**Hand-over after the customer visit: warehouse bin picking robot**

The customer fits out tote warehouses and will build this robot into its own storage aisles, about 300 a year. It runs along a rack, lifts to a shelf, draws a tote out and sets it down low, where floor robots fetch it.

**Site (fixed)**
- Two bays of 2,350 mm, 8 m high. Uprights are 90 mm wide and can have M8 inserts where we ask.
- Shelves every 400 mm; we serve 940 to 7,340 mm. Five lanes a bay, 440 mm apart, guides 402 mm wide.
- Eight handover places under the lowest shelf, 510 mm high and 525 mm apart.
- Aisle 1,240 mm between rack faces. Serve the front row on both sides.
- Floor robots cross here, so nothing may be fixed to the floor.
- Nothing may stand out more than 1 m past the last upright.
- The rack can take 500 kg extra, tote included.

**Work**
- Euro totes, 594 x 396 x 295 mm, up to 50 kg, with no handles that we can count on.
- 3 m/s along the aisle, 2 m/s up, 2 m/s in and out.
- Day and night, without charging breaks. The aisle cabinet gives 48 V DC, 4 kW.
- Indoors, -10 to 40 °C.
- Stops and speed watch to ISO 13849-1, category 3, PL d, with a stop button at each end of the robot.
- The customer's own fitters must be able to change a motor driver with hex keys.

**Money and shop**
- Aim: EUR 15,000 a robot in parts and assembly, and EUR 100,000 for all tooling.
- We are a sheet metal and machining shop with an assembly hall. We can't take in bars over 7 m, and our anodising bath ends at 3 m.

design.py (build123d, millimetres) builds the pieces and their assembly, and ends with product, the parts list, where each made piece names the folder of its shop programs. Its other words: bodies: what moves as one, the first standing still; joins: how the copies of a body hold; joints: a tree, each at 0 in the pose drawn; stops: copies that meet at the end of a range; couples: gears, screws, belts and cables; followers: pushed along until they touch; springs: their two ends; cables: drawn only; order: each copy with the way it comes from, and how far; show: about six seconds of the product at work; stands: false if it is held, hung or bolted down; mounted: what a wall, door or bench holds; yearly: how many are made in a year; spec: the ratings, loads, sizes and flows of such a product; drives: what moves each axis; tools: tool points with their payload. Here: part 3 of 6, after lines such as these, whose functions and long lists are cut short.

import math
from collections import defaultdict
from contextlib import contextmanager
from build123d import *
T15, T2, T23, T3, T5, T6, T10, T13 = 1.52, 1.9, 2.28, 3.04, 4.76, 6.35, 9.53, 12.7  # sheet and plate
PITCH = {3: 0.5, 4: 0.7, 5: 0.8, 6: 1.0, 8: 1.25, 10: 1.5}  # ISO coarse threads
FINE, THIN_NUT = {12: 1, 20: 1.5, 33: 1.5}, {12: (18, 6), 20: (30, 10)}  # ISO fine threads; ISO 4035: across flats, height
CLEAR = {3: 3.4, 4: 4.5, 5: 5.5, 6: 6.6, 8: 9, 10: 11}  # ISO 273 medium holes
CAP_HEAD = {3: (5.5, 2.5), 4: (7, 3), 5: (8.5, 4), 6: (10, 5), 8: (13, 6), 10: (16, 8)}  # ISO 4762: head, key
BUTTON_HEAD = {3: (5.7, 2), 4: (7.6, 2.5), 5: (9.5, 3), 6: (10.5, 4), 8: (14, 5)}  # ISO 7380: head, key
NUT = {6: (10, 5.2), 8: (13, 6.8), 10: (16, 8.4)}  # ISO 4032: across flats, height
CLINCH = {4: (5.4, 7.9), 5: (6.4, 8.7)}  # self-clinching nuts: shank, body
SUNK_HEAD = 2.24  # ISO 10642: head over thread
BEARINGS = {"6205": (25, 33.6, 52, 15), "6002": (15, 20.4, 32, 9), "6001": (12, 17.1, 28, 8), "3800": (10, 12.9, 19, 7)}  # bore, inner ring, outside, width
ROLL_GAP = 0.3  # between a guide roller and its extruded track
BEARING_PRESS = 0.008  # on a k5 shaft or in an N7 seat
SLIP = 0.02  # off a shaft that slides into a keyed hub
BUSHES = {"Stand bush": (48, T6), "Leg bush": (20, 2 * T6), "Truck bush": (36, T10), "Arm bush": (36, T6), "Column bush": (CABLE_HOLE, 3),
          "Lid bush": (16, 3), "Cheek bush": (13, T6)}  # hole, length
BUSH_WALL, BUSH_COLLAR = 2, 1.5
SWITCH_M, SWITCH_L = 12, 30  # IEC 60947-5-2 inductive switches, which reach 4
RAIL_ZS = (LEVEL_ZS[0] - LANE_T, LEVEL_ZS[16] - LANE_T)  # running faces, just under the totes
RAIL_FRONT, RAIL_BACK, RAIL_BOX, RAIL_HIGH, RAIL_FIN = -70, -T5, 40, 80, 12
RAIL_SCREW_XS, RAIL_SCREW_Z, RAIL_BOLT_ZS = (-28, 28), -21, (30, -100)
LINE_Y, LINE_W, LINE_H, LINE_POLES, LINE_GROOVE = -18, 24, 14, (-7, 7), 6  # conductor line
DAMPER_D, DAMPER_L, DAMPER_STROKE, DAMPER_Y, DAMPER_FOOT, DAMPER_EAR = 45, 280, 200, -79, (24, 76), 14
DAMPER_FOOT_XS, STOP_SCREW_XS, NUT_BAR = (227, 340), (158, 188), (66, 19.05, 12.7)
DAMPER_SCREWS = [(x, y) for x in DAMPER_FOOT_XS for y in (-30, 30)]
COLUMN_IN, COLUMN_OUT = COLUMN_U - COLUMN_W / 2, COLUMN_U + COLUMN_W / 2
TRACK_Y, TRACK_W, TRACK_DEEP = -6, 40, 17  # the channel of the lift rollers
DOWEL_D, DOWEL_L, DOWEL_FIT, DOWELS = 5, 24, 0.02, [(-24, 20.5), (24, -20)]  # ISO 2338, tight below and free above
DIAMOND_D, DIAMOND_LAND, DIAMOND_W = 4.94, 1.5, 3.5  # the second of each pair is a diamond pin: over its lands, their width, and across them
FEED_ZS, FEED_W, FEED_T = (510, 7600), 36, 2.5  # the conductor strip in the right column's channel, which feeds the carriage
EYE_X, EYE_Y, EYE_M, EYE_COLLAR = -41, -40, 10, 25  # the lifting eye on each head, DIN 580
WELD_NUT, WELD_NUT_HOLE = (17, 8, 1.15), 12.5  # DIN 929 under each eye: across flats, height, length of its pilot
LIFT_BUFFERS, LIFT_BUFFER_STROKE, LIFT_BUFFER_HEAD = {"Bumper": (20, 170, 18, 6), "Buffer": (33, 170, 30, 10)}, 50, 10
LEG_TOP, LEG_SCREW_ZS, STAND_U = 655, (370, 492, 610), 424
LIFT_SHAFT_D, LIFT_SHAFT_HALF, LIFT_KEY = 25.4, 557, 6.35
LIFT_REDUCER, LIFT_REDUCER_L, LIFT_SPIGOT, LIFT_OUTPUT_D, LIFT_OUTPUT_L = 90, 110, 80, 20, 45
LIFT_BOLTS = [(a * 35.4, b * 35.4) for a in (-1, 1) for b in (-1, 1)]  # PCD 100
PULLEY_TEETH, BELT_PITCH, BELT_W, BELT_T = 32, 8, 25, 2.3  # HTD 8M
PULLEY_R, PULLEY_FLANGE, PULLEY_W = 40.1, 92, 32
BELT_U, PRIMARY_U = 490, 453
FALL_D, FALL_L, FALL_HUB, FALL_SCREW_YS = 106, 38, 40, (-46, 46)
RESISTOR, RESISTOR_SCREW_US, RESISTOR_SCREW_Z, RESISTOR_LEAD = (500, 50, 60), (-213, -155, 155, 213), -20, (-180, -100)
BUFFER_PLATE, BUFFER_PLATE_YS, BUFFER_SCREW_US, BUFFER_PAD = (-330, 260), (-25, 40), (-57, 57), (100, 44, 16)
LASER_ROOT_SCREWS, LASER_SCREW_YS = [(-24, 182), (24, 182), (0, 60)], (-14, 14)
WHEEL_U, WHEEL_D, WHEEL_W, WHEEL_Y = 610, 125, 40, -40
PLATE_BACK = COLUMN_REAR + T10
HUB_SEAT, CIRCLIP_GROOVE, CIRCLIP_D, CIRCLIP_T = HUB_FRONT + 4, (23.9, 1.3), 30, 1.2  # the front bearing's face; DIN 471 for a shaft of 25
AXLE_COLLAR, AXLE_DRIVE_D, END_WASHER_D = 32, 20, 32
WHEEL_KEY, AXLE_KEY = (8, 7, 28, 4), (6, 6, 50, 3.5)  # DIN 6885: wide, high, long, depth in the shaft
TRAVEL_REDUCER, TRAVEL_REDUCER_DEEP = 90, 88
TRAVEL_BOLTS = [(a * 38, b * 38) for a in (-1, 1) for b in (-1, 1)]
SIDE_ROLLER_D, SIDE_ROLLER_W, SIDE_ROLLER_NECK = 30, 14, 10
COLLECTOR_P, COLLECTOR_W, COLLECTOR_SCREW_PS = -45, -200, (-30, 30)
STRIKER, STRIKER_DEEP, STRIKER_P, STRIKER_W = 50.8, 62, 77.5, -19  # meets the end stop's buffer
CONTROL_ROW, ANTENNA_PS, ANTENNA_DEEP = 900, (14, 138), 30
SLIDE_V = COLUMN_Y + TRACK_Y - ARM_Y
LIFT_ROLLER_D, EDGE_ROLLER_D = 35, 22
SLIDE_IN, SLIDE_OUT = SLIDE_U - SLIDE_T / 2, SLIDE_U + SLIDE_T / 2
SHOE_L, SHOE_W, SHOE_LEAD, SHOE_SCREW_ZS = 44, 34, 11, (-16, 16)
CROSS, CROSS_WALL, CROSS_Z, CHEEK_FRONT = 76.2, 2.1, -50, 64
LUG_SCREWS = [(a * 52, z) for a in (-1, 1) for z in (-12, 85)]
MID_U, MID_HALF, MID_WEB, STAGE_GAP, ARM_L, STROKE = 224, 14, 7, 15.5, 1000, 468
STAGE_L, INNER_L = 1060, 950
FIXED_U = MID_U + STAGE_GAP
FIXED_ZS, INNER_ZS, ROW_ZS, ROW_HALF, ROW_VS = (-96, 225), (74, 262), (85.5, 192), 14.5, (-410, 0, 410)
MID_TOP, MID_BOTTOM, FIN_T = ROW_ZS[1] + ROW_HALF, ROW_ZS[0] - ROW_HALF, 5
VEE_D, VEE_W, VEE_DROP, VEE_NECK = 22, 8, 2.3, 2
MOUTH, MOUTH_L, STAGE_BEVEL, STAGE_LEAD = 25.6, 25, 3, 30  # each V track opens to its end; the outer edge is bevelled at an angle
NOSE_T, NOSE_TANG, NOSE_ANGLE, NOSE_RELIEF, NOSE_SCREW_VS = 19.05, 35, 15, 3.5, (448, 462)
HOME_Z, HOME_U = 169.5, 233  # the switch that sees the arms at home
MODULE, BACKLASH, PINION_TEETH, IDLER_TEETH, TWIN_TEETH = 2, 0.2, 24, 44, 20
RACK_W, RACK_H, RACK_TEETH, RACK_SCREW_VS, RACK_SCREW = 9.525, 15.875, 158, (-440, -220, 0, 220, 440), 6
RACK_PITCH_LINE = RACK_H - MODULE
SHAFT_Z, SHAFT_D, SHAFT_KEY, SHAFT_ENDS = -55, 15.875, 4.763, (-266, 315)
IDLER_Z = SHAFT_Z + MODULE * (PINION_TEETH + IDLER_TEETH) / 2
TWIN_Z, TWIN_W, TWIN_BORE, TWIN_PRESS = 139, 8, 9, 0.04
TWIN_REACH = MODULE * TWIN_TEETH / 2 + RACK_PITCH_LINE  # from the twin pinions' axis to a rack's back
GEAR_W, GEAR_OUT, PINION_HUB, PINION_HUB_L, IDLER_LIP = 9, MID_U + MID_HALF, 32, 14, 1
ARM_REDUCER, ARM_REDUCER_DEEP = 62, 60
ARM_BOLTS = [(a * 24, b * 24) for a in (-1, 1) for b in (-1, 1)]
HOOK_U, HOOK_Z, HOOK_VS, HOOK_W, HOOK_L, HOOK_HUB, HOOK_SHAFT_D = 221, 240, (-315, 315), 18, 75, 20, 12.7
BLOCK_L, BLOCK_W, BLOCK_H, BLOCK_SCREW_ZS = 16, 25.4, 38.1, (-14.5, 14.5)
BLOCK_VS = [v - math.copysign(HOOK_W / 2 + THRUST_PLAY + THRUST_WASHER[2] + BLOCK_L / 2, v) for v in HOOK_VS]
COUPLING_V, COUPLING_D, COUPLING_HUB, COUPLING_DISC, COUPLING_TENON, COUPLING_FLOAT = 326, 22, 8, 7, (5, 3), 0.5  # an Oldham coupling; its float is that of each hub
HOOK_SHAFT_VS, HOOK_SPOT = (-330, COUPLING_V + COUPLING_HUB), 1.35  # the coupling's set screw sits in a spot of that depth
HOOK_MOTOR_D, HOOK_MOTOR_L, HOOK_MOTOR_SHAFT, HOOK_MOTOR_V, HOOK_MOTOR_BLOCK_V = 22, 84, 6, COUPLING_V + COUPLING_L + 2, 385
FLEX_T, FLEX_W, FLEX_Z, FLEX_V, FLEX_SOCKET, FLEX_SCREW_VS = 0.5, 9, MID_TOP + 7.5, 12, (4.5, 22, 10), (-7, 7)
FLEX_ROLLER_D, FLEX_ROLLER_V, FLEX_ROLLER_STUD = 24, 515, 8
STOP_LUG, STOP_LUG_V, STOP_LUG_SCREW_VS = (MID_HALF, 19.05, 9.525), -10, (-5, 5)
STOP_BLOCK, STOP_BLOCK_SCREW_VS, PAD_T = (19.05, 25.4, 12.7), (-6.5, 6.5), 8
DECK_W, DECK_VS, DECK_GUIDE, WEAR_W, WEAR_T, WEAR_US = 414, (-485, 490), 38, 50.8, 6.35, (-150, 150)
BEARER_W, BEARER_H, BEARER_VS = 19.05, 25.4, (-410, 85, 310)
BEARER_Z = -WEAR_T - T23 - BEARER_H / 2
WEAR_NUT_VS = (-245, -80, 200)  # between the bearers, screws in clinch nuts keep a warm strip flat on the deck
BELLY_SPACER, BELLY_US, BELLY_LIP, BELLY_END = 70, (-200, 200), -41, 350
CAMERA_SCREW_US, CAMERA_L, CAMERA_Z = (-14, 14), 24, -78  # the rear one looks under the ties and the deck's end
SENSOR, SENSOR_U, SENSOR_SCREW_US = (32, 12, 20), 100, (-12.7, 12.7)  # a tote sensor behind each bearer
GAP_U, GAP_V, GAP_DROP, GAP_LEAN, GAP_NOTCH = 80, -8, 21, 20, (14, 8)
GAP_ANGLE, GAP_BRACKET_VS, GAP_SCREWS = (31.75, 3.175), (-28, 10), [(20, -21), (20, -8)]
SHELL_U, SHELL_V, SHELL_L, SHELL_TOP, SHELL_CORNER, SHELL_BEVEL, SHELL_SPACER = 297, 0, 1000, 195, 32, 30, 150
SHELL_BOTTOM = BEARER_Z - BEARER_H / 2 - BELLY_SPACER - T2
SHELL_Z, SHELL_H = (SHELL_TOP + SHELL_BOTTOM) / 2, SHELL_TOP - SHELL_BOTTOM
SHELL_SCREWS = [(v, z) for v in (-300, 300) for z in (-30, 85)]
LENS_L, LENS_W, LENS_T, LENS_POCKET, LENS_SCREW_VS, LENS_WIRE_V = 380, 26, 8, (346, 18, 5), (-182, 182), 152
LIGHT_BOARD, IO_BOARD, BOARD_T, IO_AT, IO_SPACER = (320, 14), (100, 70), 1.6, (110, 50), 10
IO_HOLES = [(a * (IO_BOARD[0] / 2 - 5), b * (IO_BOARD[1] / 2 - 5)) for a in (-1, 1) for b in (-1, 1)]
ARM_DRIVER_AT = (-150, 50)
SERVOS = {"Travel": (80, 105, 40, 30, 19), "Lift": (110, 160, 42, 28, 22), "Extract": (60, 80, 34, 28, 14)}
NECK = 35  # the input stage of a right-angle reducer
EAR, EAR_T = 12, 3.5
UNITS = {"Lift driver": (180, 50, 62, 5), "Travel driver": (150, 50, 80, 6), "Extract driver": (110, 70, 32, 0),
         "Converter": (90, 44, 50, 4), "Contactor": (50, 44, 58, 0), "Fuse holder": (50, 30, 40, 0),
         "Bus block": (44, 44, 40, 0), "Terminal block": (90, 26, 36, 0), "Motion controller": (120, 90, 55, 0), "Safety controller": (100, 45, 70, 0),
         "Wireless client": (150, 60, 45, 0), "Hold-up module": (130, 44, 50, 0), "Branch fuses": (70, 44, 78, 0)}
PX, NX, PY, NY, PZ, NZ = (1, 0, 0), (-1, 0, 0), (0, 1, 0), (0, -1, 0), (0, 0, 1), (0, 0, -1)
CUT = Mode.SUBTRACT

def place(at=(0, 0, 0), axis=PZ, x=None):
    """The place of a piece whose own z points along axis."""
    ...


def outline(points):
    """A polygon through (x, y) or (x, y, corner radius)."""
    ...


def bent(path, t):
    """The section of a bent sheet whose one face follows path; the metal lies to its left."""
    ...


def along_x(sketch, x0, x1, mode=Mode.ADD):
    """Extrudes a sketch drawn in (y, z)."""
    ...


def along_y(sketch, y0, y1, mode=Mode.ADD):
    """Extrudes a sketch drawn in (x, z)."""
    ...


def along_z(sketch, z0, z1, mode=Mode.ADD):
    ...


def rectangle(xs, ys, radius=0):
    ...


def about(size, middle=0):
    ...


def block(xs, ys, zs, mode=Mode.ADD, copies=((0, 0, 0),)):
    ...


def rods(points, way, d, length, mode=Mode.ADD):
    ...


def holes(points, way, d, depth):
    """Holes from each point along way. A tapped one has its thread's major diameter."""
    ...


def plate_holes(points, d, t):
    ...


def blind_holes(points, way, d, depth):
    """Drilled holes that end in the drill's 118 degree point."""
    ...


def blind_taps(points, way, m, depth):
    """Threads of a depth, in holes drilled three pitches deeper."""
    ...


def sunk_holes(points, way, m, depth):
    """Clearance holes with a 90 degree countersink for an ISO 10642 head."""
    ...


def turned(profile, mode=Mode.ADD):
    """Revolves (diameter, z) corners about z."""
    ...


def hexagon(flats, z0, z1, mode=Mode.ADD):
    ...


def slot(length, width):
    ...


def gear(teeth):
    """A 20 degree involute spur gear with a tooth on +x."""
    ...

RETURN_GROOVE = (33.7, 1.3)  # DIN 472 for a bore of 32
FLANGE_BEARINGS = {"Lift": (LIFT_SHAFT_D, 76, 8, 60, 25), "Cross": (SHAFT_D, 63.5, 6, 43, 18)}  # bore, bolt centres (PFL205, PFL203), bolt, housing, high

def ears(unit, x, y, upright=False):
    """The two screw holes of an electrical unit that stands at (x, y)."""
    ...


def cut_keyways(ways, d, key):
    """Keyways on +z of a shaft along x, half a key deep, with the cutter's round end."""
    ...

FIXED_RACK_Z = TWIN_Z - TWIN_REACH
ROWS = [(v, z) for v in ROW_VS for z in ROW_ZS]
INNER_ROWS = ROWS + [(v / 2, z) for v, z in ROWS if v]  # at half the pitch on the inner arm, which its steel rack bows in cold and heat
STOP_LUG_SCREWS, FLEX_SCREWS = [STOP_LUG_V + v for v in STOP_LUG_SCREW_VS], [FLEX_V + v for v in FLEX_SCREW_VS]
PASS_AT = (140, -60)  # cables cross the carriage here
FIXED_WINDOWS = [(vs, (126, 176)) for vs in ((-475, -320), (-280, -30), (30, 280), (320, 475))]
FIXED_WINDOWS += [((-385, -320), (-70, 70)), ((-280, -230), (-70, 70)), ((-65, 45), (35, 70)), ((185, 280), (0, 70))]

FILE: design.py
def make_fixed_plate(side):
    """The standing layer of a telescopic arm, in (v, height); it faces the tote with z = 0 on the right, z = T6 on the left."""
    (low, top), half, notch = FIXED_ZS, ARM_L / 2, CROSS / 2 + 4
    with BuildPart() as plate:
        along_z(outline([(70 - half, low, 5), (SLIDE_V - notch, low, 3), (SLIDE_V - notch, CROSS_Z + notch, 6), (SLIDE_V + notch, CROSS_Z + notch, 6),
                         (SLIDE_V + notch, low, 3), (half, low, 5), (half, top, 5), (-half, top, 5), (-half, low + 70, 5)]), 0, T6)
        for vs, zs in FIXED_WINDOWS:
            along_z(rectangle(vs, zs, 12), 0, T6, CUT)
        plate_holes(ROWS, 6, T6)
        plate_holes([(v, FIXED_RACK_Z + RACK_SCREW) for v in RACK_SCREW_VS], CLEAR[4], T6)
        plate_holes([(side * v, FLEX_Z) for v in FLEX_SCREWS], CLEAR[3], T6)
        plate_holes([(side * FLEX_V, FLEX_Z)], 4.2, T6)  # for the lead to the flat cable's socket
        plate_holes([(side * v, FLEX_Z) for v in STOP_LUG_SCREWS], CLEAR[4], T6)
        plate_holes([(SLIDE_V + v, CROSS_Z + z) for v, z in LUG_SCREWS], CLEAR[8], T6)
        plate_holes([(v, BEARER_Z) for v in BEARER_VS], CLEAR[6], T6)
        plate_holes([(SHELL_V + v, SHELL_Z + z) for v, z in SHELL_SCREWS], 5, T6)
        plate_holes([(0, IDLER_Z)], 8, T6)
        plate_holes([(0, SHAFT_Z)], 26, T6)
        plate_holes([PASS_AT], BUSHES["Arm bush"][0], T6)
        if side > 0:
            sunk_holes([(v, SHAFT_Z + z, 0) for v, z in ARM_BOLTS], PZ, 5, T6)
            plate_holes(ears("Extract driver", *ARM_DRIVER_AT), 4, T6)
            plate_holes([(IO_AT[0] + v, IO_AT[1] + z) for v, z in IO_HOLES], 3, T6)
            plate_holes([(0, HOME_Z)], SWITCH_M, T6)
        else:
            plate_holes([(v, SHAFT_Z) for v in about(FLANGE_BEARINGS["Cross"][1])], 6, T6)
    return plate.part


DRIVE_RACK_X, TWIN_SEAT = MID_HALF - RACK_W, BEARINGS["3800"][2] - 0.01
VEE_X, TRACK_LIP = STAGE_GAP - VEE_NECK - VEE_W / 2, VEE_D / 2 + ROLL_GAP - VEE_DROP


def stage_section():
    """The middle stage in (x, z): four V tracks back to back, a web for the twin pinions, and a fin for the drive rack."""
    web, lip, apex, foot = MID_WEB / 2, TRACK_LIP, TRACK_LIP + VEE_DROP, MID_BOTTOM - 12

    def flank(s):
        points = []
        for z in ROW_ZS:
            groove = [(MID_HALF, lip), (VEE_X + VEE_W / 2, lip), (VEE_X, apex), (VEE_X - VEE_W / 2, lip), (web, lip)]
            points += [(web, z - ROW_HALF)] * (z > ROW_ZS[0]) + [(MID_HALF, z - ROW_HALF)] + [(x, z - h) for x, h in groove]
            points += [(x, z + h) for x, h in groove[::-1]] + [(MID_HALF, z + ROW_HALF)] + [(web, z + ROW_HALF)] * (z < ROW_ZS[1])
        return [(s * x, z) for x, z in points][::s]

    return [(DRIVE_RACK_X - FIN_T, MID_BOTTOM), (DRIVE_RACK_X - FIN_T, foot), (DRIVE_RACK_X, foot), (DRIVE_RACK_X, MID_BOTTOM)] + flank(1) + flank(-1)


PAD_VS = {end: STOP_LUG_V + end * (STROKE + STOP_LUG[1] / 2) for end in (-1, 1)}  # the pads' faces
STOP_BLOCK_VS = {end: v + end * (PAD_T + STOP_BLOCK[1] / 2) for end, v in PAD_VS.items()}
STAGE_RAMP = STAGE_BEVEL / math.tan(math.radians(STAGE_LEAD))


def track_mouth(end, z):
    """The corners in (v, height) of the lead-in at one end of a V track."""
    return [(end * (STAGE_L / 2 - v), z + h) for v, h in ((0, MOUTH / 2), (MOUTH_L, TRACK_LIP), (MOUTH_L, -TRACK_LIP), (0, -MOUTH / 2))]


def make_middle_stage():
    with BuildPart() as stage:
        along_y(outline(stage_section()), *about(STAGE_L))
        for end in (-1, 1):
            for z in ROW_ZS:
                for xs in ((MID_WEB / 2, MID_HALF), (-MID_HALF, -MID_WEB / 2)):
                    along_x(outline(track_mouth(end, z)), *xs, CUT)
            v = end * STAGE_L / 2
            along_z(outline([(MID_HALF, v), (MID_HALF - STAGE_BEVEL, v), (MID_HALF, v - end * STAGE_RAMP)]), MID_BOTTOM, MID_TOP, CUT)
        holes([(-MID_WEB / 2, 0, HOME_Z)], PX, 6, MID_WEB)
        holes([(-MID_WEB / 2, 0, TWIN_Z)], PX, TWIN_SEAT, MID_WEB)
        holes([(DRIVE_RACK_X - FIN_T, v, MID_BOTTOM - RACK_SCREW) for v in RACK_SCREW_VS], PX, CLEAR[4], FIN_T)
        blind_taps([(0, middle + v, MID_TOP) for middle in STOP_BLOCK_VS.values() for v in STOP_BLOCK_SCREW_VS], NZ, 4, 14)
        blind_taps([(0, FLEX_ROLLER_V, MID_TOP)], NZ, 4, FLEX_ROLLER_STUD + 2)
    return stage.part


def make_inner_arm():
    """The plate that passes beside the tote (z = 0 faces it); the hooks fold into its two slots."""
    (low, top), half = INNER_ZS, INNER_L / 2
    slots = [p for v in HOOK_VS[::-1] for p in ((v + HOOK_W / 2 + 2, top, 2), (v + HOOK_W / 2 + 2, HOOK_Z - HOOK_L - 4, 3),
                                               (v - HOOK_W / 2 - 2, HOOK_Z - HOOK_L - 4, 3), (v - HOOK_W / 2 - 2, top, 2))]
    with BuildPart() as arm:
        along_z(outline([(-half, low, 10), (half, low, 10), (half, top, 10), *slots, (-half, top, 10)]), 0, T6)
        plate_holes(INNER_ROWS, 6, T6)
        sunk_holes([(v, TWIN_Z + TWIN_REACH - RACK_SCREW, 0) for v in RACK_SCREW_VS], PZ, 4, T6)
        sunk_holes([(v, HOOK_Z + z, 0) for v in (*BLOCK_VS, HOOK_MOTOR_BLOCK_V) for z in BLOCK_SCREW_ZS], PZ, 3, T6)
        sunk_holes([(v, FLEX_Z, 0) for v in FLEX_SCREWS], PZ, 3, T6)
        sunk_holes([(v, FLEX_Z, 0) for v in STOP_LUG_SCREWS] + [(s * v, HOOK_Z, 0) for s in (-1, 1) for v in NOSE_SCREW_VS], PZ, 4, T6)
    return arm.part


def nose_outline():
    """In (u, v) from the inner arm's outer face; the wedge is as wide as the whole arm."""
    heel, tip, wide, tang = INNER_L / 2, STAGE_L / 2, STAGE_GAP + MID_HALF + 1, INNER_L / 2 - NOSE_TANG
    taper = (tip - heel) * math.tan(math.radians(NOSE_ANGLE))
    with BuildSketch() as sketch:
        add(outline([(0, tang), (wide - 5, tang), (wide, heel - 15), (wide, heel), (wide - taper, tip, 3), (taper - T6, tip, 3), (-T6, heel), (0, heel)]))
        with Locations((0, heel - NOSE_RELIEF)):
            Circle(NOSE_RELIEF, mode=CUT)
    return sketch.sketch


def make_arm_nose():
    """Runs ahead of an arm between two totes, and eases aside one that stands up to 15 off its place"""
    with BuildPart() as nose:
        along_z(nose_outline(), *about(NOSE_T))
        blind_taps([(0, v, 0) for v in NOSE_SCREW_VS], PX, 4, 15)
    return nose.part


def make_stop_lug():
    """Stands behind a flat cable's socket and meets either pad; its back is x = 0."""
    deep, length, high = STOP_LUG
    with BuildPart() as lug:
        block((0, deep), about(length), about(high))
        holes([(0, v, 0) for v in STOP_LUG_SCREW_VS], PX, 4, deep)
    return lug.part


def make_stop_block():
    wide, length, high = STOP_BLOCK
    with BuildPart() as stop:
        block(about(wide), about(length), (0, high))
        sunk_holes([(0, v, high) for v in STOP_BLOCK_SCREW_VS], NZ, 4, high)
    return stop.part


RACK_L = RACK_TEETH * math.pi * MODULE


def make_gear_rack():
    """Along y, with its back on z = 0, and a gap in the middle."""
    pitch, lean = math.pi * MODULE, math.tan(math.radians(20))
    half, root = pitch / 4 - BACKLASH / 2, RACK_PITCH_LINE - 1.25 * MODULE
    teeth = [(pitch * (k + 0.5) - RACK_L / 2 + s * (half - lean * (z - RACK_PITCH_LINE)), z)
             for k in range(RACK_TEETH) for s, z in ((-1, root), (-1, RACK_H), (1, RACK_H), (1, root))]
    with BuildPart() as rack:
        along_x(outline([(-RACK_L / 2, 0), (RACK_L / 2, 0), (RACK_L / 2, root), *teeth[::-1], (-RACK_L / 2, root)]), *about(RACK_W))
        holes([(-RACK_W / 2, v, RACK_SCREW) for v in RACK_SCREW_VS], PX, 4, RACK_W)
    return rack.part


PINION_BORE = SHAFT_D + 0.02
PINION_KEYWAY = SHAFT_D / 2 + SHAFT_KEY / 2 + 0.1


def make_drive_pinion():
    """Teeth from z = 0, then the hub with a set screw over its key."""
    with BuildPart() as pinion:
        along_z(gear(PINION_TEETH), 0, GEAR_W)
        rods([(0, 0, GEAR_W)], PZ, PINION_HUB, PINION_HUB_L)
        plate_holes([(0, 0)], PINION_BORE, GEAR_W + PINION_HUB_L)
        block((0, PINION_KEYWAY), about(SHAFT_KEY), (0, GEAR_W + PINION_HUB_L), CUT)
        holes([(PINION_HUB / 2, 0, GEAR_W + PINION_HUB_L / 2)], NX, 4, PINION_HUB / 2 - PINION_KEYWAY)
    return pinion.part


IDLER_RING = BEARINGS["6001"][2] - BEARING_PRESS
IDLER_BORE = [(24, 0), (24, IDLER_LIP), (IDLER_RING, IDLER_LIP), (IDLER_RING, GEAR_W - 0.3), (IDLER_RING + 0.6, GEAR_W)]


def make_idler_gear():
    with BuildPart() as idler:
        along_z(gear(IDLER_TEETH), 0, GEAR_W)
        turned([(0, 0), *IDLER_BORE, (0, GEAR_W)], CUT)
    return idler.part


IDLER_SEAT = FIXED_U - GEAR_OUT + IDLER_LIP
IDLER_STUB = [(8.4, 0), (16, 0), (16, IDLER_SEAT), (12.01, IDLER_SEAT), (12.01, IDLER_SEAT + 7.5), (11.4, IDLER_SEAT + 7.8), (8.4, IDLER_SEAT + 7.8)]


def make_idler_stub():
    with BuildPart() as stub:
        turned(IDLER_STUB)
    return stub.part


TWIN_L, TWIN_BOSS = MID_HALF - MID_WEB / 2, 12.8


def make_twin_pinion():
    """Teeth from z = 0; its boss bears on the inner ring of the bearing in the web."""
    with BuildPart() as pinion:
        along_z(gear(TWIN_TEETH), 0, TWIN_W)
        rods([(0, 0, TWIN_W)], PZ, TWIN_BOSS, TWIN_L - TWIN_W)
        plate_holes([(0, 0)], TWIN_BORE, TWIN_L)
    return pinion.part


TWIN_END = [(BEARINGS["3800"][0] + BEARING_PRESS, MID_WEB / 2 - 0.1), (TWIN_BORE + TWIN_PRESS, MID_WEB / 2 - 0.1), (TWIN_BORE + TWIN_PRESS, MID_HALF - 0.8),
            (TWIN_BORE - 0.6, MID_HALF), (0, MID_HALF)]
TWIN_SHAFT = [(d, -z) for d, z in TWIN_END[::-1]] + TWIN_END


def make_twin_shaft():
    with BuildPart() as shaft:
        turned(TWIN_SHAFT)
    return shaft.part


PINION_FROM = GEAR_OUT - GEAR_W - PINION_HUB_L


def cross_keyways():
    return [(SHAFT_ENDS[0], -PINION_FROM), (PINION_FROM, SHAFT_ENDS[1])]


def make_cross_shaft():
    with BuildPart() as shaft:
        rods([(SHAFT_ENDS[0], 0, 0)], PX, SHAFT_D, SHAFT_ENDS[1] - SHAFT_ENDS[0])
        cut_keyways(cross_keyways(), SHAFT_D, SHAFT_KEY)
    return shaft.part


BLADE = (MID_U - STAGE_GAP - T6 + 0.2 - HOOK_U, MID_U - STAGE_GAP - 0.5 - HOOK_U)
HOOK_OUTLINE = [(BLADE[0], -HOOK_L, 2), (BLADE[1], -HOOK_L, 2), (BLADE[1], -HOOK_HUB / 2, 5), (HOOK_HUB / 2, -HOOK_HUB / 2, 6),
                (HOOK_HUB / 2, HOOK_HUB / 2, 6), (BLADE[0], HOOK_HUB / 2, 6)]
HOOK_BORE = HOOK_SHAFT_D + 0.03


def make_hook():
    """Folded, its blade hangs in the inner arm's slot; turned a quarter, it stands behind the tote."""
    with BuildPart() as hook:
        along_z(outline(HOOK_OUTLINE), *about(HOOK_W))
        holes([(0, 0, -HOOK_W / 2)], PZ, HOOK_BORE, HOOK_W)
        holes([(0, HOOK_HUB / 2, 0)], NY, CLEAR[3], HOOK_HUB / 2)
        holes([(0, -HOOK_HUB / 2, 0)], PY, 3, HOOK_HUB / 2)
    return hook.part


def make_hook_shaft():
    start, end = HOOK_SHAFT_VS
    with BuildPart() as shaft:
        rods([(0, start, 0)], PY, HOOK_SHAFT_D, end - start)
        holes([(0, v, HOOK_SHAFT_D / 2) for v in HOOK_VS], NZ, 3.1, HOOK_SHAFT_D)
        blind_holes([(0, end - COUPLING_HUB / 2, HOOK_SHAFT_D / 2)], NZ, 3.1, HOOK_SPOT)
    return shaft.part


BLOCK_AXIS = HOOK_U - MID_U + STAGE_GAP


def make_hook_block(motor=False):
    """A plain bearing for the hook shaft, or the holder of its motor; its back is x = 0."""
    with BuildPart() as holder:
        block((0, BLOCK_W), about(BLOCK_L), about(BLOCK_H))
        holes([(BLOCK_AXIS, -BLOCK_L / 2, 0)], PY, HOOK_MOTOR_D if motor else HOOK_SHAFT_D + 0.2, BLOCK_L)
        blind_taps([(0, 0, z) for z in BLOCK_SCREW_ZS], PX, 3, 6.5 if motor else 10.5)
        if motor:
            holes([(BLOCK_AXIS, 0, BLOCK_H / 2)], NZ, 4, BLOCK_H / 2)
    return holder.part


def make_bearer():
    with BuildPart() as bearer:
        block(about(2 * FIXED_U), about(BEARER_W), about(BEARER_H))
        for way in (1, -1):
            blind_taps([(-way * FIXED_U, 0, 0)], (way, 0, 0), 6, 16)
        holes([(u, 0, BEARER_H / 2) for u in WEAR_US + BELLY_US], NZ, 5, BEARER_H)
        holes([(u, -BEARER_W / 2, 0) for u in CAMERA_SCREW_US], PY, 4, BEARER_W)
        blind_taps([(SENSOR_U + u, BEARER_W / 2, 0) for u in SENSOR_SCREW_US], NY, 3, 10)
    return bearer.part


def make_deck():
    """A shallow channel whose flanges guide the tote; its underside is z = 0."""
    half, top = DECK_W / 2, DECK_GUIDE + WEAR_T + T23
    with BuildPart() as deck:
        along_y(bent([(-half, top), (-half, 0), (half, 0), (half, top)], T23), *DECK_VS)
        for v, inward in zip(DECK_VS, (1, -1)):
            along_x(outline([(v, top - 25), (v + inward * 50, top), (v, top)]), -half, half, CUT)
        plate_holes([(u, v) for u in WEAR_US for v in BEARER_VS], CLEAR[5], T23)
        plate_holes([(u, v) for u in WEAR_US for v in WEAR_NUT_VS], CLINCH[5][0], T23)
        plate_holes([(SENSOR_U, v + (BEARER_W + SENSOR[1]) / 2) for v in BEARER_VS], 14, T23)
        for end, out in zip(DECK_VS, (-1, 1)):
            along_z(rectangle(about(GAP_NOTCH[0], GAP_U + out * SENSOR[1] / 2), about(2 * GAP_NOTCH[1], end), 3), 0, T23, CUT)
            plate_holes([(GAP_U - out * u, end + out * v) for u, v in GAP_SCREWS], CLEAR[4], T23)
    return deck.part


def make_gap_bracket():
    """A length of angle under the deck's end; z points down from the deck, and the sensor lies on its face x = 0."""
    (leg, t), lean = GAP_ANGLE, math.radians(GAP_LEAN)
    with BuildPart() as bracket:
        along_y(outline([(0, 0), (leg, 0), (leg, t), (t, t), (t, leg), (0, leg)]), *GAP_BRACKET_VS)
        plate_holes(GAP_SCREWS, 4, t)
        holes([(0, GAP_V + e * math.cos(lean), GAP_DROP + e * math.sin(lean)) for e in SENSOR_SCREW_US], PX, 3, t)
    return bracket.part


WEAR_DROP, WEAR_LEAD = 3, 30  # the lead-in at each end, and its angle
WEAR_RAMP = WEAR_DROP / math.tan(math.radians(WEAR_LEAD))


def make_wear_strip():
    (a, b), run, drop = DECK_VS, WEAR_RAMP, WEAR_DROP
    with BuildPart() as strip:
        along_x(outline([(a, 0), (b, 0), (b, WEAR_T - drop), (b - run, WEAR_T), (a + run, WEAR_T), (a, WEAR_T - drop)]), *about(WEAR_W))
        sunk_holes([(0, v, WEAR_T) for v in BEARER_VS + WEAR_NUT_VS], NZ, 5, WEAR_T)
    return strip.part


def make_belly():
    """The orange underside between the two shells, with the lip of the front opening."""
    front = SHELL_V - SHELL_L / 2
    with BuildPart() as belly:
        along_x(bent([(front, BELLY_LIP), (front, SHELL_BOTTOM + SHELL_CORNER), (front + SHELL_CORNER, SHELL_BOTTOM), (BELLY_END, SHELL_BOTTOM)], T2),
                *about(2 * SHELL_U - 1))
        holes([(u, v, SHELL_BOTTOM) for u in BELLY_US for v in BEARER_VS[::2]], PZ, CLEAR[5], T2)
    return belly.part


LENS_CORNER, POCKET_CORNER = 6, 4


def make_lens():
    with BuildPart() as lens:
        along_z(rectangle(about(LENS_L), about(LENS_W), LENS_CORNER), 0, LENS_T)
        along_z(rectangle(about(LENS_POCKET[0]), about(LENS_POCKET[1]), POCKET_CORNER), 0, LENS_POCKET[2], CUT)
        plate_holes([(v, 0) for v in LENS_SCREW_VS], 3, LENS_T)
    return lens.part


def make_light_board():
    with BuildPart() as board:
        block(about(LIGHT_BOARD[0]), about(LIGHT_BOARD[1]), (0, BOARD_T))
    return board.part


def make_io_board():
    with BuildPart() as board:
        block(about(IO_BOARD[0]), about(IO_BOARD[1]), (0, BOARD_T))
        plate_holes(IO_HOLES, 3.2, BOARD_T)
    return board.part


# ================================================================ bought parts
def make_screw(kind, m, length):
    """ISO 4762 (cap), 7380 (button), 10642 (sunk) or 4026 (set); the shank points to -z."""
    tip = [(0, -length), (m - 2 * min(0.12 * m, 0.6), -length), (m, min(0.12 * m, 0.6) - length)]
    if kind == "cap":
        (head, key), top = CAP_HEAD[m], m
        profile = [(m, 0), (head, 0), (head, 0.9 * m), (head - 0.2 * m, m)]
    elif kind == "button":
        (head, key), top = BUTTON_HEAD[m], 0.55 * m
        profile = [(m, 0), (head, 0), (head, 0.08 * m), (0.8 * head, 0.36 * m), (1.25 * key, top)]
    elif kind == "sunk":
        key, top = BUTTON_HEAD[m][1], 0
        profile = [(m, (1 - SUNK_HEAD) * m / 2), (SUNK_HEAD * m, 0)]
    else:
        key, top, profile = m / 2, 0, [(m, 0)]
    with BuildPart() as screw:
        turned(tip + profile + [(0, top)])
        hexagon(key, top - 0.45 * m, top, CUT)
    return screw.part


def make_nut(m):
    flats, high = (NUT | THIN_NUT)[m]
    with BuildPart() as nut:
        hexagon(flats, 0, high)
        plate_holes([(0, 0)], m, high)
    return nut.part


def make_dowel():
    with BuildPart() as dowel:
        turned([(0, 0), (DOWEL_D - 1, 0), (DOWEL_D, 0.5), (DOWEL_D, DOWEL_L - 0.5), (DOWEL_D - 1, DOWEL_L), (0, DOWEL_L)])
    return dowel.part


def make_diamond_pin():
    """A round shank, and a head that is relieved to two lands, which face along y."""
    half, flank = DOWEL_L / 2, math.sqrt(DIAMOND_D ** 2 - DIAMOND_LAND ** 2) / 2
    with BuildPart() as pin:
        turned([(0, 0), (DOWEL_D - 1, 0), (DOWEL_D, 0.5), (DOWEL_D, half), (DIAMOND_D, half), (DIAMOND_D, DOWEL_L - 0.5), (DIAMOND_D - 1, DOWEL_L), (0, DOWEL_L)])
        for s in (-1, 1):
            relief = [(DIAMOND_LAND / 2, flank), (DIAMOND_W / 2, 0), (DIAMOND_LAND / 2, -flank), (DOWEL_D, -flank), (DOWEL_D, flank)]
            along_z(outline([(s * x, y) for x, y in relief][::s]), half, DOWEL_L, CUT)
    return pin.part


def make_circlip():
    """DIN 471: open between two lugs for the pliers."""
    bore, lugs = CIRCLIP_GROOVE[0], [(x, CIRCLIP_D / 2 - 1) for x in (-3, 3)]
    with BuildPart() as clip:
        rods([(0, 0, 0)], PZ, CIRCLIP_D - 1, CIRCLIP_T)
        rods([(x, y, 0) for x, y in lugs], PZ, 4.4, CIRCLIP_T)
        plate_holes([(0, 0)], bore, CIRCLIP_T)
        plate_holes(lugs, 2, CIRCLIP_T)
        block(about(1.8), (0, CIRCLIP_D), (0, CIRCLIP_T), CUT)
    return clip.part


def make_pulley_circlip():
    """DIN 472: its two lugs point inward."""
    outside, opening = RETURN_GROOVE[0], about(14)
    lugs = [(x, 12) for x in opening]
    with BuildPart() as clip:
        rods([(0, 0, 0)], PZ, outside, CIRCLIP_T)
        plate_holes([(0, 0)], 27.3, CIRCLIP_T)
        block(opening, (0, outside), (0, CIRCLIP_T), CUT)
        rods([(x, y, 0) for x, y in lugs], PZ, 5.4, CIRCLIP_T)
        plate_holes(lugs, 2.5, CIRCLIP_T)
    return clip.part


EYE_STUD = 17


def make_eye_bolt():
    """DIN 580 M10."""
    with BuildPart() as eye:
        turned([(0, -EYE_STUD), (EYE_M, -EYE_STUD), (EYE_M, 0), (EYE_COLLAR, 0), (EYE_COLLAR, 4), (17.5, 8), (0, 8)])
        with Locations(place((0, 0, 23), PY)):
            Torus(17.5, 5)
    return eye.part

def make_weld_nut():
    """DIN 929; it stands on z = 0, and its pilot reaches down into the plate."""
    flats, high, pilot = WELD_NUT
    with BuildPart() as nut:
        hexagon(flats, 0, high)
        rods([(0, 0, 0)], NZ, WELD_NUT_HOLE - 0.1, pilot)
        holes([(0, 0, high)], NZ, EYE_M, high + pilot)
    return nut.part


def make_ring(bore, outside, high):
    """A washer, a ring nut, a sleeve or one ring of a bearing."""
    with BuildPart() as ring:
        turned([(bore, 0), (outside, 0), (outside, high), (bore, high)])
    return ring.part


def make_bush(hole, length):
    """Lines a cable hole; its collar lies below z = 0."""
    bore, collar = hole - 2 * BUSH_WALL, hole + 2 * BUSH_WALL
    with BuildPart() as bush:
        turned([(bore, -BUSH_COLLAR), (collar, -BUSH_COLLAR), (collar, 0), (hole, 0), (hole, length), (bore, length)])
    return bush.part


def make_clinch_nut(m):
    shank, body = CLINCH[m]
    with BuildPart() as nut:
        turned([(m, -0.9), (shank, -0.9), (shank, 0), (body, 0), (body, 2), (m, 2)])
    return nut.part


def make_bearing(size, outer):
    bore, inner, outside, wide = BEARINGS[size]
    return make_ring(inner + 0.1, outside, wide) if outer else make_ring(bore, inner, wide)


def make_key(wide, high, length):
    """DIN 6885 A; it lies along z, with its foot on x = 0."""
    with BuildPart() as key:
        along_x(Rot(0, 0, 90) * slot(length, wide), 0, high)
    return key.part


SPACER_STUD, SPACER_TAP = 6, 10


def make_spacer(m, length):
    """A hexagon spacer, male below and female above."""
    with BuildPart() as spacer:
        hexagon(CAP_HEAD[m][0] // 1, 0, length)
        rods([(0, 0, 0)], NZ, m, SPACER_STUD)
        holes([(0, 0, length)], NZ, m, min(SPACER_TAP, length - 2))
    return spacer.part


def make_lift_buffer(name):
    """A hydraulic buffer in a threaded body, with its cap at z = 0; its rod is drawn fixed"""
    (m, length, cap, rod), under_cap, body = LIFT_BUFFERS[name], LIFT_BUFFER_HEAD - 1, LIFT_BUFFER_HEAD + LIFT_BUFFER_STROKE
    with BuildPart() as buffer:
        turned([(0, 0), (cap - 1, 0), (cap, 0.5), (cap, under_cap), (rod, under_cap), (rod, body), (m, body), (m, length), (0, length)])
    return buffer.part


def make_buffer_pad():
    length, wide, high = BUFFER_PAD
    with BuildPart() as pad:
        along_z(rectangle(about(length), about(wide), 6), 0, high)
    return pad.part


def make_travel_buffer():
    """A hydraulic buffer on two feet, which stand on z = 0; its cap is at x = 0, and its rod is drawn fixed"""
    axis, (long, wide), first = WHEEL_D / 2 + STRIKER_W - T13, DAMPER_FOOT, DAMPER_FOOT_XS[0]
    feet = [(x, 0, 0) for x in DAMPER_FOOT_XS]
    with BuildPart() as buffer:
        rods([(0, 0, axis)], PX, 30, first - long / 2 - DAMPER_STROKE - 3)
        rods([(0, 0, axis)], PX, 18, first)
        rods([(first - long / 2, 0, axis)], PX, DAMPER_D, DAMPER_L)
        block(about(long), about(wide), (0, DAMPER_EAR), copies=feet)
        block(about(long), about(DAMPER_D - 5), (0, axis), copies=feet)
        plate_holes(DAMPER_SCREWS, CLEAR[8], DAMPER_EAR)
    return buffer.part


def make_switch():
    """Its sensing face is z = 0."""
    with BuildPart() as switch:
        rods([(0, 0, 0)], PZ, SWITCH_M, SWITCH_L)
    return switch.part


# Stud rollers: outside, wide, neck's diameter and length, thread, its length, drop of a V tread.
ROLLERS = {"Side roller": (SIDE_ROLLER_D, SIDE_ROLLER_W, 16, SIDE_ROLLER_NECK, 8, 14, 0), "Lift roller": (LIFT_ROLLER_D, 12, 15, 4, 10, 15, 0),
           "Edge roller": (EDGE_ROLLER_D, 11, 13, 1, 8, 11, 0), "V roller": (VEE_D, VEE_W, 11, VEE_NECK, 6, 6, VEE_DROP)}
# These run on an eccentric hexagon sleeve that their own screw clamps. They are set by 1 each way in an offcut of the column, and drawn in the middle
ECCENTRICS = ("Lift roller", "Edge roller")


def make_roller(name):
    d, wide, neck_d, neck, m, stud, drop = ROLLERS[name]
    tread = [(d - 2 * drop, neck), (d, neck + wide / 2), (d - 2 * drop, neck + wide)] if drop else \
        [(d - 1, neck), (d, neck + 0.5), (d, neck + wide - 0.5), (d - 1, neck + wide)]
    with BuildPart() as roller:
        turned([(0, -stud), (m, -stud), (m, 0), (neck_d, 0), (neck_d, neck), *tread, (0, neck + wide)])
        hexagon(m / 2, neck + wide - 4, neck + wide, CUT)
        if name in ECCENTRICS:
            hexagon(neck_d + 1, 0, neck)
    return roller.part


def keyed_bore(d, key, deep, zs):
    """A bore along z with its keyway on +x, deep beyond the bore."""
    holes([(0, 0, zs[0])], PZ, d, zs[1] - zs[0])
    block((0, d / 2 + deep + 0.1), about(key), zs, CUT)


def make_wheel(d, wide, bore, key=None):
    """A polyurethane tyre on a dished centre."""
    h = wide / 2
    face = [(bore + 18, h), (bore + 24, h - 12), (d - 40, h - 12), (d - 34, h), (d - 5, h), (d, h - 2.5)]
    with BuildPart() as wheel:
        turned([(bore, -h)] + [(a, -z) for a, z in face] + face[::-1] + [(bore, h)])
        if key:
            keyed_bore(bore, key[0], key[1] - key[3], (-h, h))
    return wheel.part


PRIMARY_KEY = 6


def make_pulley(bore, key):
    """HTD 32-8M-25 with flanges, a keyway and a tapped hole over it."""
    half, tread = PULLEY_W / 2, BELT_W / 2 + 0.5
    with BuildPart() as pulley:
        with BuildSketch(Plane.XY.offset(-tread)):
            Circle(PULLEY_R - 0.04)
            with PolarLocations(PULLEY_R - 0.8, PULLEY_TEETH):
                Circle(2.65, mode=CUT)
        extrude(amount=2 * tread)
        rods([(0, 0, -half), (0, 0, tread)], PZ, PULLEY_FLANGE, half - tread)
        keyed_bore(bore, key, key / 2, (-half, half))
        holes([(0, 0, 0)], PX, 5, PULLEY_R)
    return pulley.part


def make_belt(centres):
    """A loop round two pulleys. Its teeth are left off, and so is the lift belt's gap in its clamp"""
    with BuildPart() as belt:
        along_z(Pos(centres / 2, 0) * slot(centres + 2 * (PULLEY_R + BELT_T), 2 * (PULLEY_R + BELT_T)), *about(BELT_W))
        along_z(Pos(centres / 2, 0) * slot(centres + 2 * PULLEY_R, 2 * PULLEY_R), *about(BELT_W), CUT)
    return belt.part


def make_flange_housing(which):
    bore, centres, bolt, d, high = FLANGE_BEARINGS[which]
    ear = 1.25 * bolt
    with BuildPart() as housing:
        along_z(outline([(-centres / 2 - ear, -ear, ear - 2), (0, -d / 2), (centres / 2 + ear, -ear, ear - 2), (centres / 2 + ear, ear, ear - 2), (0, d / 2),
                         (-centres / 2 - ear, ear, ear - 2)]), 0, bolt)
        rods([(0, 0, 0)], PZ, d - 4, high - COLLAR)
        plate_holes([(0, 0)], bore + 2 * COLLAR_WALL + 0.1, high)
        plate_holes([(x, 0) for x in about(centres)], CLEAR[bolt], bolt)
    return housing.part


COLLAR, COLLAR_WALL = 8, 4.5  # of a bearing insert or a hollow shaft, for an M4 set screw


def make_flange_insert(which):
    bore, _, _, _, high = FLANGE_BEARINGS[which]
    with BuildPart() as insert:
        add(make_ring(bore, bore + 2 * COLLAR_WALL, high - 1))
        holes([(0, 0, high - 1 - COLLAR / 2)], PX, 4, bore)
    return insert.part


def cornered(size, cut):
    """A square with its corners taken off."""
    a, b = size / 2, size / 2 - cut
    return outline([(a, -b), (a, b), (b, a), (-b, a), (-a, b), (-a, -b), (-b, -a), (b, -a)])


PLUG = 18


def make_stator(which):
    """A servo's housing with its winding and its power socket; the flange is z = 0, the body lies below."""
    size, length, _, _, shaft = SERVOS[which]
    with BuildPart() as stator:
        along_z(rectangle(about(size), about(size), 5), -10, 0)
        along_z(cornered(size, size / 6), -length, -10)
        block((size / 2 - 1, size / 2 + PLUG), about(24), (6 - length, 30 - length))
        holes([(0, 0, -20)], NZ, 0.55 * size + 1, length - 32)
        holes([(0, 0, 0)], NZ, shaft + 0.1, length)
    return stator.part


def make_rotor(which, reach):
    """Magnets and shaft, from the encoder to the reducer's first stage."""
    size, length, brake, _, shaft = SERVOS[which]
    with BuildPart() as rotor:
        rods([(0, 0, reach)], NZ, shaft, reach + length + brake + 10)
        rods([(0, 0, -21)], NZ, 0.55 * size, length - 34)
    return rotor.part


def make_brake(which):
    size, length, brake, _, shaft = SERVOS[which]
    with BuildPart() as body:
        along_z(cornered(size, size / 6), -length - brake, -length)
        holes([(0, 0, -length)], NZ, shaft + 0.1, brake)
    return body.part


def make_encoder(which):
    size, length, brake, high, shaft = SERVOS[which]
    top = -length - brake
    with BuildPart() as encoder:
        along_z(cornered(size - 4, size / 5), top - high, top)
        block((size / 2 - 3, size / 2 + PLUG - 6), about(16), (top - high + 5, top - high + 21))
        holes([(0, 0, top)], NZ, shaft + 0.1, 11)
    return encoder.part


# Right-angle reducers: size, depth, bore, key, its depth in the bore, mounting holes, their thread.
ANGLE_REDUCERS = {"Travel": (TRAVEL_REDUCER, TRAVEL_REDUCER_DEEP, AXLE_DRIVE_D, AXLE_KEY[0], AXLE_KEY[1] - AXLE_KEY[3], TRAVEL_BOLTS, 6),
                  "Extract": (ARM_REDUCER, ARM_REDUCER_DEEP, SHAFT_D + SLIP, SHAFT_KEY, SHAFT_KEY / 2, ARM_BOLTS, 5)}
REDUCER_TAP, HOLLOW_WALL, CROWN = 14, 6, 0.3  # the crown wheel's radius is that share of the reducer's size


def make_angle_reducer(which):
    """Its mounting face is z = 0; the servo stands on -y."""
    size, deep, bore, _, _, bolts, m = ANGLE_REDUCERS[which]
    flange, shaft = SERVOS[which][0], SERVOS[which][4]
    with BuildPart() as case:
        along_z(rectangle(about(size), about(size), 6), 0, deep)
        rods([(0, -size / 2, deep / 2)], NY, flange - 8, NECK - 10)
        block(about(flange), (-size / 2 - NECK, 10 - size / 2 - NECK), about(flange, deep / 2))
        plate_holes([(0, 0)], bore + 2 * HOLLOW_WALL + 0.1, deep)
        holes([(0, 0, deep / 2 - 15)], PZ, 2 * CROWN * size + 1, 30)
        holes([(0, 0, deep / 2)], NY, shaft + 0.1, size / 2 + NECK)
        plate_holes(bolts, m, REDUCER_TAP)
    return case.part


def make_hollow_output(which):
    """It finds its own place along the shaft; the set screw in its collar is tightened after the reducer's screws."""
    size, deep, bore, key, key_deep, _, _ = ANGLE_REDUCERS[which]
    end = deep + COLLAR + 1
    with BuildPart() as output:
        rods([(0, 0, 0)], PZ, bore + 2 * HOLLOW_WALL, end)
        rods([(0, 0, deep / 2 - 14)], PZ, 2 * CROWN * size, 28)
        keyed_bore(bore, key, key_deep, (0, end))
        holes([(0, 0, end - COLLAR / 2)], NX, 4, bore)
    return output.part


def make_lift_reducer():
    """An in-line planetary reducer; its mounting face is z = 0."""
    flange, shaft = SERVOS["Lift"][0], SERVOS["Lift"][4]
    with BuildPart() as case:
        along_z(rectangle(about(LIFT_REDUCER), about(LIFT_REDUCER), 6), -REDUCER_TAP - 4, 0)
        rods([(0, 0, 4)], NZ, LIFT_SPIGOT, LIFT_REDUCER_L)
        along_z(rectangle(about(flange), about(flange), 5), -LIFT_REDUCER_L, 22 - LIFT_REDUCER_L)
        holes([(0, 0, 4)], NZ, shaft + 0.1, LIFT_REDUCER_L + 4)
        holes([(0, 0, -29)], NZ, 62, 42)
        holes([(x, y, 0) for x, y in LIFT_BOLTS], NZ, 6, REDUCER_TAP)
    return case.part


def make_lift_output():
    """The planet carrier with its keyed shaft."""
    with BuildPart() as output:
        turned([(0, -70), (60, -70), (60, -30), (SERVOS["Lift"][4], -30), (SERVOS["Lift"][4], PRIMARY_U - PULLEY_W / 2 - STAND_U),
                (LIFT_OUTPUT_D - SLIP, PRIMARY_U - PULLEY_W / 2 - STAND_U), (LIFT_OUTPUT_D - SLIP, LIFT_OUTPUT_L), (0, LIFT_OUTPUT_L)])
        block((0, (LIFT_OUTPUT_D + PRIMARY_KEY) / 2), about(PRIMARY_KEY), (LIFT_OUTPUT_L - 29, LIFT_OUTPUT_L - 2))
    return output.part


def make_hook_motor():
    with BuildPart() as case:
        rods([(0, 0, 0)], NZ, HOOK_MOTOR_D, HOOK_MOTOR_L)
        holes([(0, 0, 0)], NZ, HOOK_MOTOR_SHAFT + 0.1, 12)
    return case.part


def make_hook_motor_shaft():
    with BuildPart() as shaft:
        rods([(0, 0, -11.5)], PZ, HOOK_MOTOR_SHAFT - SLIP, 26.5)
        block((HOOK_MOTOR_SHAFT / 2 - 0.5, HOOK_MOTOR_SHAFT), about(HOOK_MOTOR_SHAFT), (3, 15), CUT)
    return shaft.part


def make_coupling_hub(bore):
    """One hub of an Oldham coupling, with its tenon above and its set screw on +x."""
    wide, high = COUPLING_TENON
    with BuildPart() as hub:
        rods([(0, 0, 0)], PZ, COUPLING_D, COUPLING_HUB + high)
        for y in about(COUPLING_D + wide):
            block(about(COUPLING_D), about(COUPLING_D, y), (COUPLING_HUB, COUPLING_HUB + high), CUT)
        plate_holes([(0, 0)], bore + SLIP, COUPLING_HUB + high)
        holes([(0, 0, COUPLING_HUB / 2)], PX, 3, COUPLING_D / 2)
    return hub.part


def make_coupling_disc():
    """The hubs' tenons lie in its two crossed grooves, and can slide along the axis."""
    wide, deep = COUPLING_TENON
    with BuildPart() as disc:
        add(make_ring(HOOK_MOTOR_SHAFT + 1, COUPLING_D, COUPLING_DISC))
        block(about(COUPLING_D), about(wide + SLIP), (0, deep), CUT)
        block(about(wide + SLIP), about(COUPLING_D), (COUPLING_DISC - deep, COUPLING_DISC), CUT)
    return disc.part


SOCKET = 6


def make_unit(name):
    """An electrical unit on its two ears, with a row of keyed sockets on top."""
    length, wide, high, fins = UNITS[name]
    with BuildPart() as unit:
        block(about(length), about(wide), (0, high - SOCKET))
        block(about(length + 2 * EAR), about(min(wide, 30)), (0, EAR_T))
        block(about(length - 8), about(min(wide - 8, 26)), (high - SOCKET, high))
        if fins:
            block(about(length), (-4, 4), (0, 3), CUT, [(0, s * wide / 2, 10 + 7 * k) for k in range(fins) for s in (-1, 1)])
        plate_holes(ears(name, 0, 0), CLEAR[4], EAR_T)
        if name == "Wireless client":
            holes([(p - sum(ANTENNA_PS) / 2, -wide / 2, ANTENNA_DEEP) for p in ANTENNA_PS], PY, 6, 10)
    return unit.part


def make_antenna_plug():
    with BuildPart() as plug:
        turned([(0, -8), (6, -8), (6, 0), (10, 0), (10, 32), (0, 32)])
    return plug.part


def make_antenna():
    with BuildPart() as antenna:
        turned([(0, 32), (10, 32), (10, 20), (18, 20), (18, 125), (30, 128), (30, 180), (24, 185), (0, 185)])
    return antenna.part


BUTTON_THREAD, BUTTON_BODY = 22, {"stop": 48, "reset": 30, "release": 30}


def make_button(kind):
    """A 22 mm panel button with its contact blocks; the panel's face is z = 0."""
    face = [(30, 0), (30, 14), (40, 16), (40, 27), (32, 33), (0, 35)] if kind == "stop" else [(30, 0), (30, 6), (24, 8), (24, 13), (0, 14)]
    with BuildPart() as button:
        turned([(0, -BUTTON_BODY[kind]), (20, -BUTTON_BODY[kind]), (20, -14), (BUTTON_THREAD, -14), (BUTTON_THREAD, 0), *face])
    return button.part


def make_laser():
    with BuildPart() as laser:
        turned([(0, 0), (56, 0), (56, 18), (48, 20), (52, 40), (46, 43), (0, 43)])
        plate_holes([(0, y) for y in LASER_SCREW_YS], 4, 10)
    return laser.part


def make_camera(screws, through=False):
    """A code reader that looks along z, held by two screws in its back or through it."""
    with BuildPart() as camera:
        along_z(rectangle(about(42), about(22), 3), 0, CAMERA_L)
        rods([(0, 0, CAMERA_L)], PZ, 16, 6)
        plate_holes([(x, 0) for x in screws], *(CLEAR[4], CAMERA_L) if through else (4, 10))
    return camera.part


def make_tote_sensor():
    """It looks up; its back is y = 0."""
    wide, deep, high = SENSOR
    with BuildPart() as sensor:
        block(about(wide), (0, deep), about(high))
        rods([(0, deep / 2, high / 2)], PZ, 9, 2)
        holes([(u, 0, 0) for u in SENSOR_SCREW_US], PY, CLEAR[3], deep)
    return sensor.part


def make_braking_resistor():
    """A finned resistor in a slotted guard; its back is y = 0."""
    length, deep, high = RESISTOR
    with BuildPart() as resistor:
        block(about(length), (0, deep), about(high))
        block(about(length - 30), (deep - 3, deep), about(5), CUT, [(0, 0, z) for z in range(-20, 21, 10)])
        holes([(u, 0, RESISTOR_SCREW_Z) for u in RESISTOR_SCREW_US], PY, 5, 10)
    return resistor.part


def make_collector():
    """Two pairs of sprung copper-graphite shoes on an arm; its foot lies on y = 0."""
    reach, groove = LINE_Y - PLATE_BACK, -WHEEL_D / 2 - RAIL_BOX - LINE_H + LINE_GROOVE - COLLECTOR_W
    with BuildPart() as collector:
        block(about(84), (0, 6), about(30))
        block(about(24), (6, reach + 6), about(20))
        for s in (-1, 1):
            along_y(outline([(s * 2, 0), (s * 14, 0), (s * 60, groove - 18), (s * 48, groove - 18)]), reach - 6, reach + 6)
        block((20, 88), about(20, reach), (groove - 20, groove - 9), copies=[(0, 0, 0), (-108, 0, 0)])
        block((22, 86), about(4, reach), (groove - 9, groove), copies=[(x, y, 0) for x in (0, -108) for y in LINE_POLES])
        holes([(p, 0, 0) for p in COLLECTOR_SCREW_PS], PY, CLEAR[6], 6)
    return collector.part


def make_fall_catch():
    """The drum of a centrifugal catch round the lift shaft; its mounting face is z = 0."""
    with BuildPart() as case:
        rods([(0, 0, 0)], PZ, FALL_D, FALL_L)
        plate_holes([(0, 0)], FALL_HUB + 0.1, FALL_L)
        holes([(0, 0, 5)], PZ, 2 * FALL_HUB + 1, FALL_L - 10)
        plate_holes([(y, 0) for y in FALL_SCREW_YS], 6, 12)
    return case.part


def make_fall_catch_hub():
    """Its flyweights wedge the shoes into the drum at 1.3 times the lift's full speed; they are drawn as a disc"""
    with BuildPart() as hub:
        rods([(0, 0, 0.5)], PZ, FALL_HUB, FALL_L - 0.5)
        rods([(0, 0, 5.5)], PZ, 2 * FALL_HUB, FALL_L - 11)
        keyed_bore(LIFT_SHAFT_D + SLIP, LIFT_KEY, LIFT_KEY / 2, (0, FALL_L))
    return hub.part


FEED_U = COLUMN_IN + TRACK_DEEP  # the floor of the rollers' channel


def make_lift_conductor():
    with BuildPart() as strip:
        block((-FEED_T, 0), about(FEED_W), (0, FEED_ZS[1] - FEED_ZS[0]))
    return strip.part


def make_lift_shoe():
    """Eight sprung contacts that slide on the strip in the column; its back is x = 0."""
    reach = FEED_U - FEED_T - SLIDE_OUT
    with BuildPart() as shoe:
        block((0, reach - 3), about(SHOE_W), about(SHOE_L))
        block((reach - 3, reach), about(2.4), about(SHOE_L - 12), copies=[(0, 4.2 * (k - 3.5), 0) for k in range(8)])
        holes([(0, 0, z) for z in SHOE_SCREW_ZS], PX, 4, 11)
    return shoe.part


def make_flex_socket():
    """Grips one end of the flat cable and joins it to a round lead; its back is x = 0."""
    deep, length, high = FLEX_SOCKET
    with BuildPart() as socket:
        block((0, deep), about(length), about(high))
        holes([(0, v, 0) for v in FLEX_SCREW_VS], PX, 3, deep)
    return socket.part


def make_flex_roller():
    """A flanged stud roller; its foam tread keeps the flat cable taut."""
    d, flange, (low, high) = FLEX_ROLLER_D, FLEX_ROLLER_D + 3, about(FLEX_W + 0.5, FLEX_Z - MID_TOP)
    foot, top = low - 0.75, high + 0.75
    with BuildPart() as roller:
        turned([(0, -FLEX_ROLLER_STUD), (4, -FLEX_ROLLER_STUD), (4, 0), (7, 0), (7, foot), (flange, foot), (flange, low), (d, low), (d, high), (flange, high),
                (flange, top), (0, top)])
        hexagon(2.5, top - 3, top, CUT)
    return roller.part


def make_stop_pad():
    wide, _, high = STOP_BLOCK
    with BuildPart() as pad:
        block(about(wide), (0, PAD_T), (0.7, high))
    return pad.part


# ================================================================ the list of pieces
S235, S355, C45, AL, AL_SHEET, AL_PROFILE = "mild steel S235", "structural steel S355", "steel C45", "aluminium 6061-T6", "aluminium 5052-H32", "aluminium 6063-T6"
SILVER, ZINC, GREY, BLACK, RACK_GREY = "aluminium", "zinc steel", "#a9abad paint", "#222325 paint", "#c4c3bd paint"
GREY_ABS, BLACK_ABS, ORANGE = "#b3b5b8 plastic", "#2f3032 plastic", "#f5891f"
PIECES = {}


def made(material, finish, *names):
    PIECES.update({name: {"folder": name.lower().replace(" ", "_"), "material": material, "finish": finish} for name in names})


def bought(name, what, material, finish, grams, *threads, **more):
    PIECES[name] = {"bought": what, "material": material, "finish": finish, "grams": grams, **({"threads": list(threads)} if threads else {}), **more}


def thread(m, at, way, length, male=False, pitch=None):
    return {"male": male, "d": m, "pitch": pitch or (PITCH | FINE)[m], "from": list(at), "to": list(Vector(at) + Vector(way) * length)}


made(AL_PROFILE, SILVER, "Rail", "Lower right column", "Upper right column", "Lower left column", "Upper left column", "Right duct", "Left duct", "Middle stage")
made(S235, ZINC, "Rail bracket", "Rail gusset", "Splice", "Head bracket", "Buffer plate", "End washer", "Roller bracket", "Catch plate",
     "Preload arm", "Floor arm", "Spring seat", "Clamp plate", "End stop", "Nut bar", "Stop lug", "Stop block", "Float keeper", "Gap bracket",
     "Right cover bracket", "Left cover bracket")
made(S235, GREY, "Tie foot", "Tie gusset", "Base pan", "Leg", "Stand", "Cross beam", "Strike plate", "Lug")
made(S355, GREY, "Tie", "Cheek")
made(S235, BLACK, "Guard tube", "Guard flange", "Buffer post", "Laser root", "Laser top", "Laser side", "Right belt guard", "Left belt guard")
made(C45, "steel", "Lift shaft")
made(C45, "blackened steel", "Drive axle", "Idler axle", "Head axle", "Pivot bush", "Cross shaft", "Gear rack", "Drive pinion", "Idler gear",
     "Idler stub", "Twin pinion", "Twin shaft", "Hook")
made(AL, SILVER, "Return pulley", "Tray", "Striker", "Hub", "Axle spacer", "Slide bar", "Clamp jaw", "Right fixed plate", "Left fixed plate",
     "Hook shaft", "Motor block", "Bearer", "Sleeve")
made(AL, "#85878a paint", "Inner arm")
made(AL, BLACK, "Side plate", "Idler top plate", "Driver plate", "Controller plate", "Lift stop", "Hanger")
made(AL, "black anodised aluminium", "Drive top plate")
made("PTFE", "white plastic", "Float liner")
made("brass C360", "brass", "Float bush")
made(AL_SHEET, SILVER, "Deck")
made(AL_SHEET, GREY, "Lid")
made(AL_SHEET, ORANGE + " paint", "Belly")
made("ABS", GREY_ABS, "Base cover", "Lower panel", "Upper panel")
made("ABS", BLACK_ABS, "Right side cover", "Left side cover", "Drive top cover", "Idler top cover", "Driver cover", "Controller cover")
made("ABS", ORANGE + " plastic", "Right shell", "Left shell")
made("ABS", "#c6c7c9 plastic", "Head cap")
made("PA12", BLACK_ABS, "Duct plug")
made("acetal (POM)", "black plastic", "Hook block", "Arm nose")
made("HDPE", "white plastic", "Wear strip")
made("acrylic", "#e4fbe0 plastic", "Lens")
made("FR4", "green plastic", "Light board", "IO board")
made("spring steel", "blackened steel", "Spring")

RACKING = "box-beam racking frame 8000 x 1300"
bought("Upright", RACKING, "steel", RACK_GREY, 29000, *[thread(8, (0, 0, rail + z), PY, 14) for rail in RAIL_ZS for z in RAIL_BOLT_ZS])
bought("Bracing", RACKING, "steel", "#9d9c97 paint", 26000)
bought("Shelf", "box-beam shelf level 2260 x 1300 with five tote lanes", "steel", RACK_GREY, 24000, prop=True)
bought("Buffer station", "hanging buffer supports for one bay", "steel", "#b0afaa paint", 30000, prop=True)
bought("Tote", "Euro container 600 x 400 x 300", "PP", "#47494a plastic", 2300, prop=True)
bought("Conductor line", "finger-safe two-pole conductor line 48 V 100 A", "PVC", "#8c8e90 plastic", 4400)
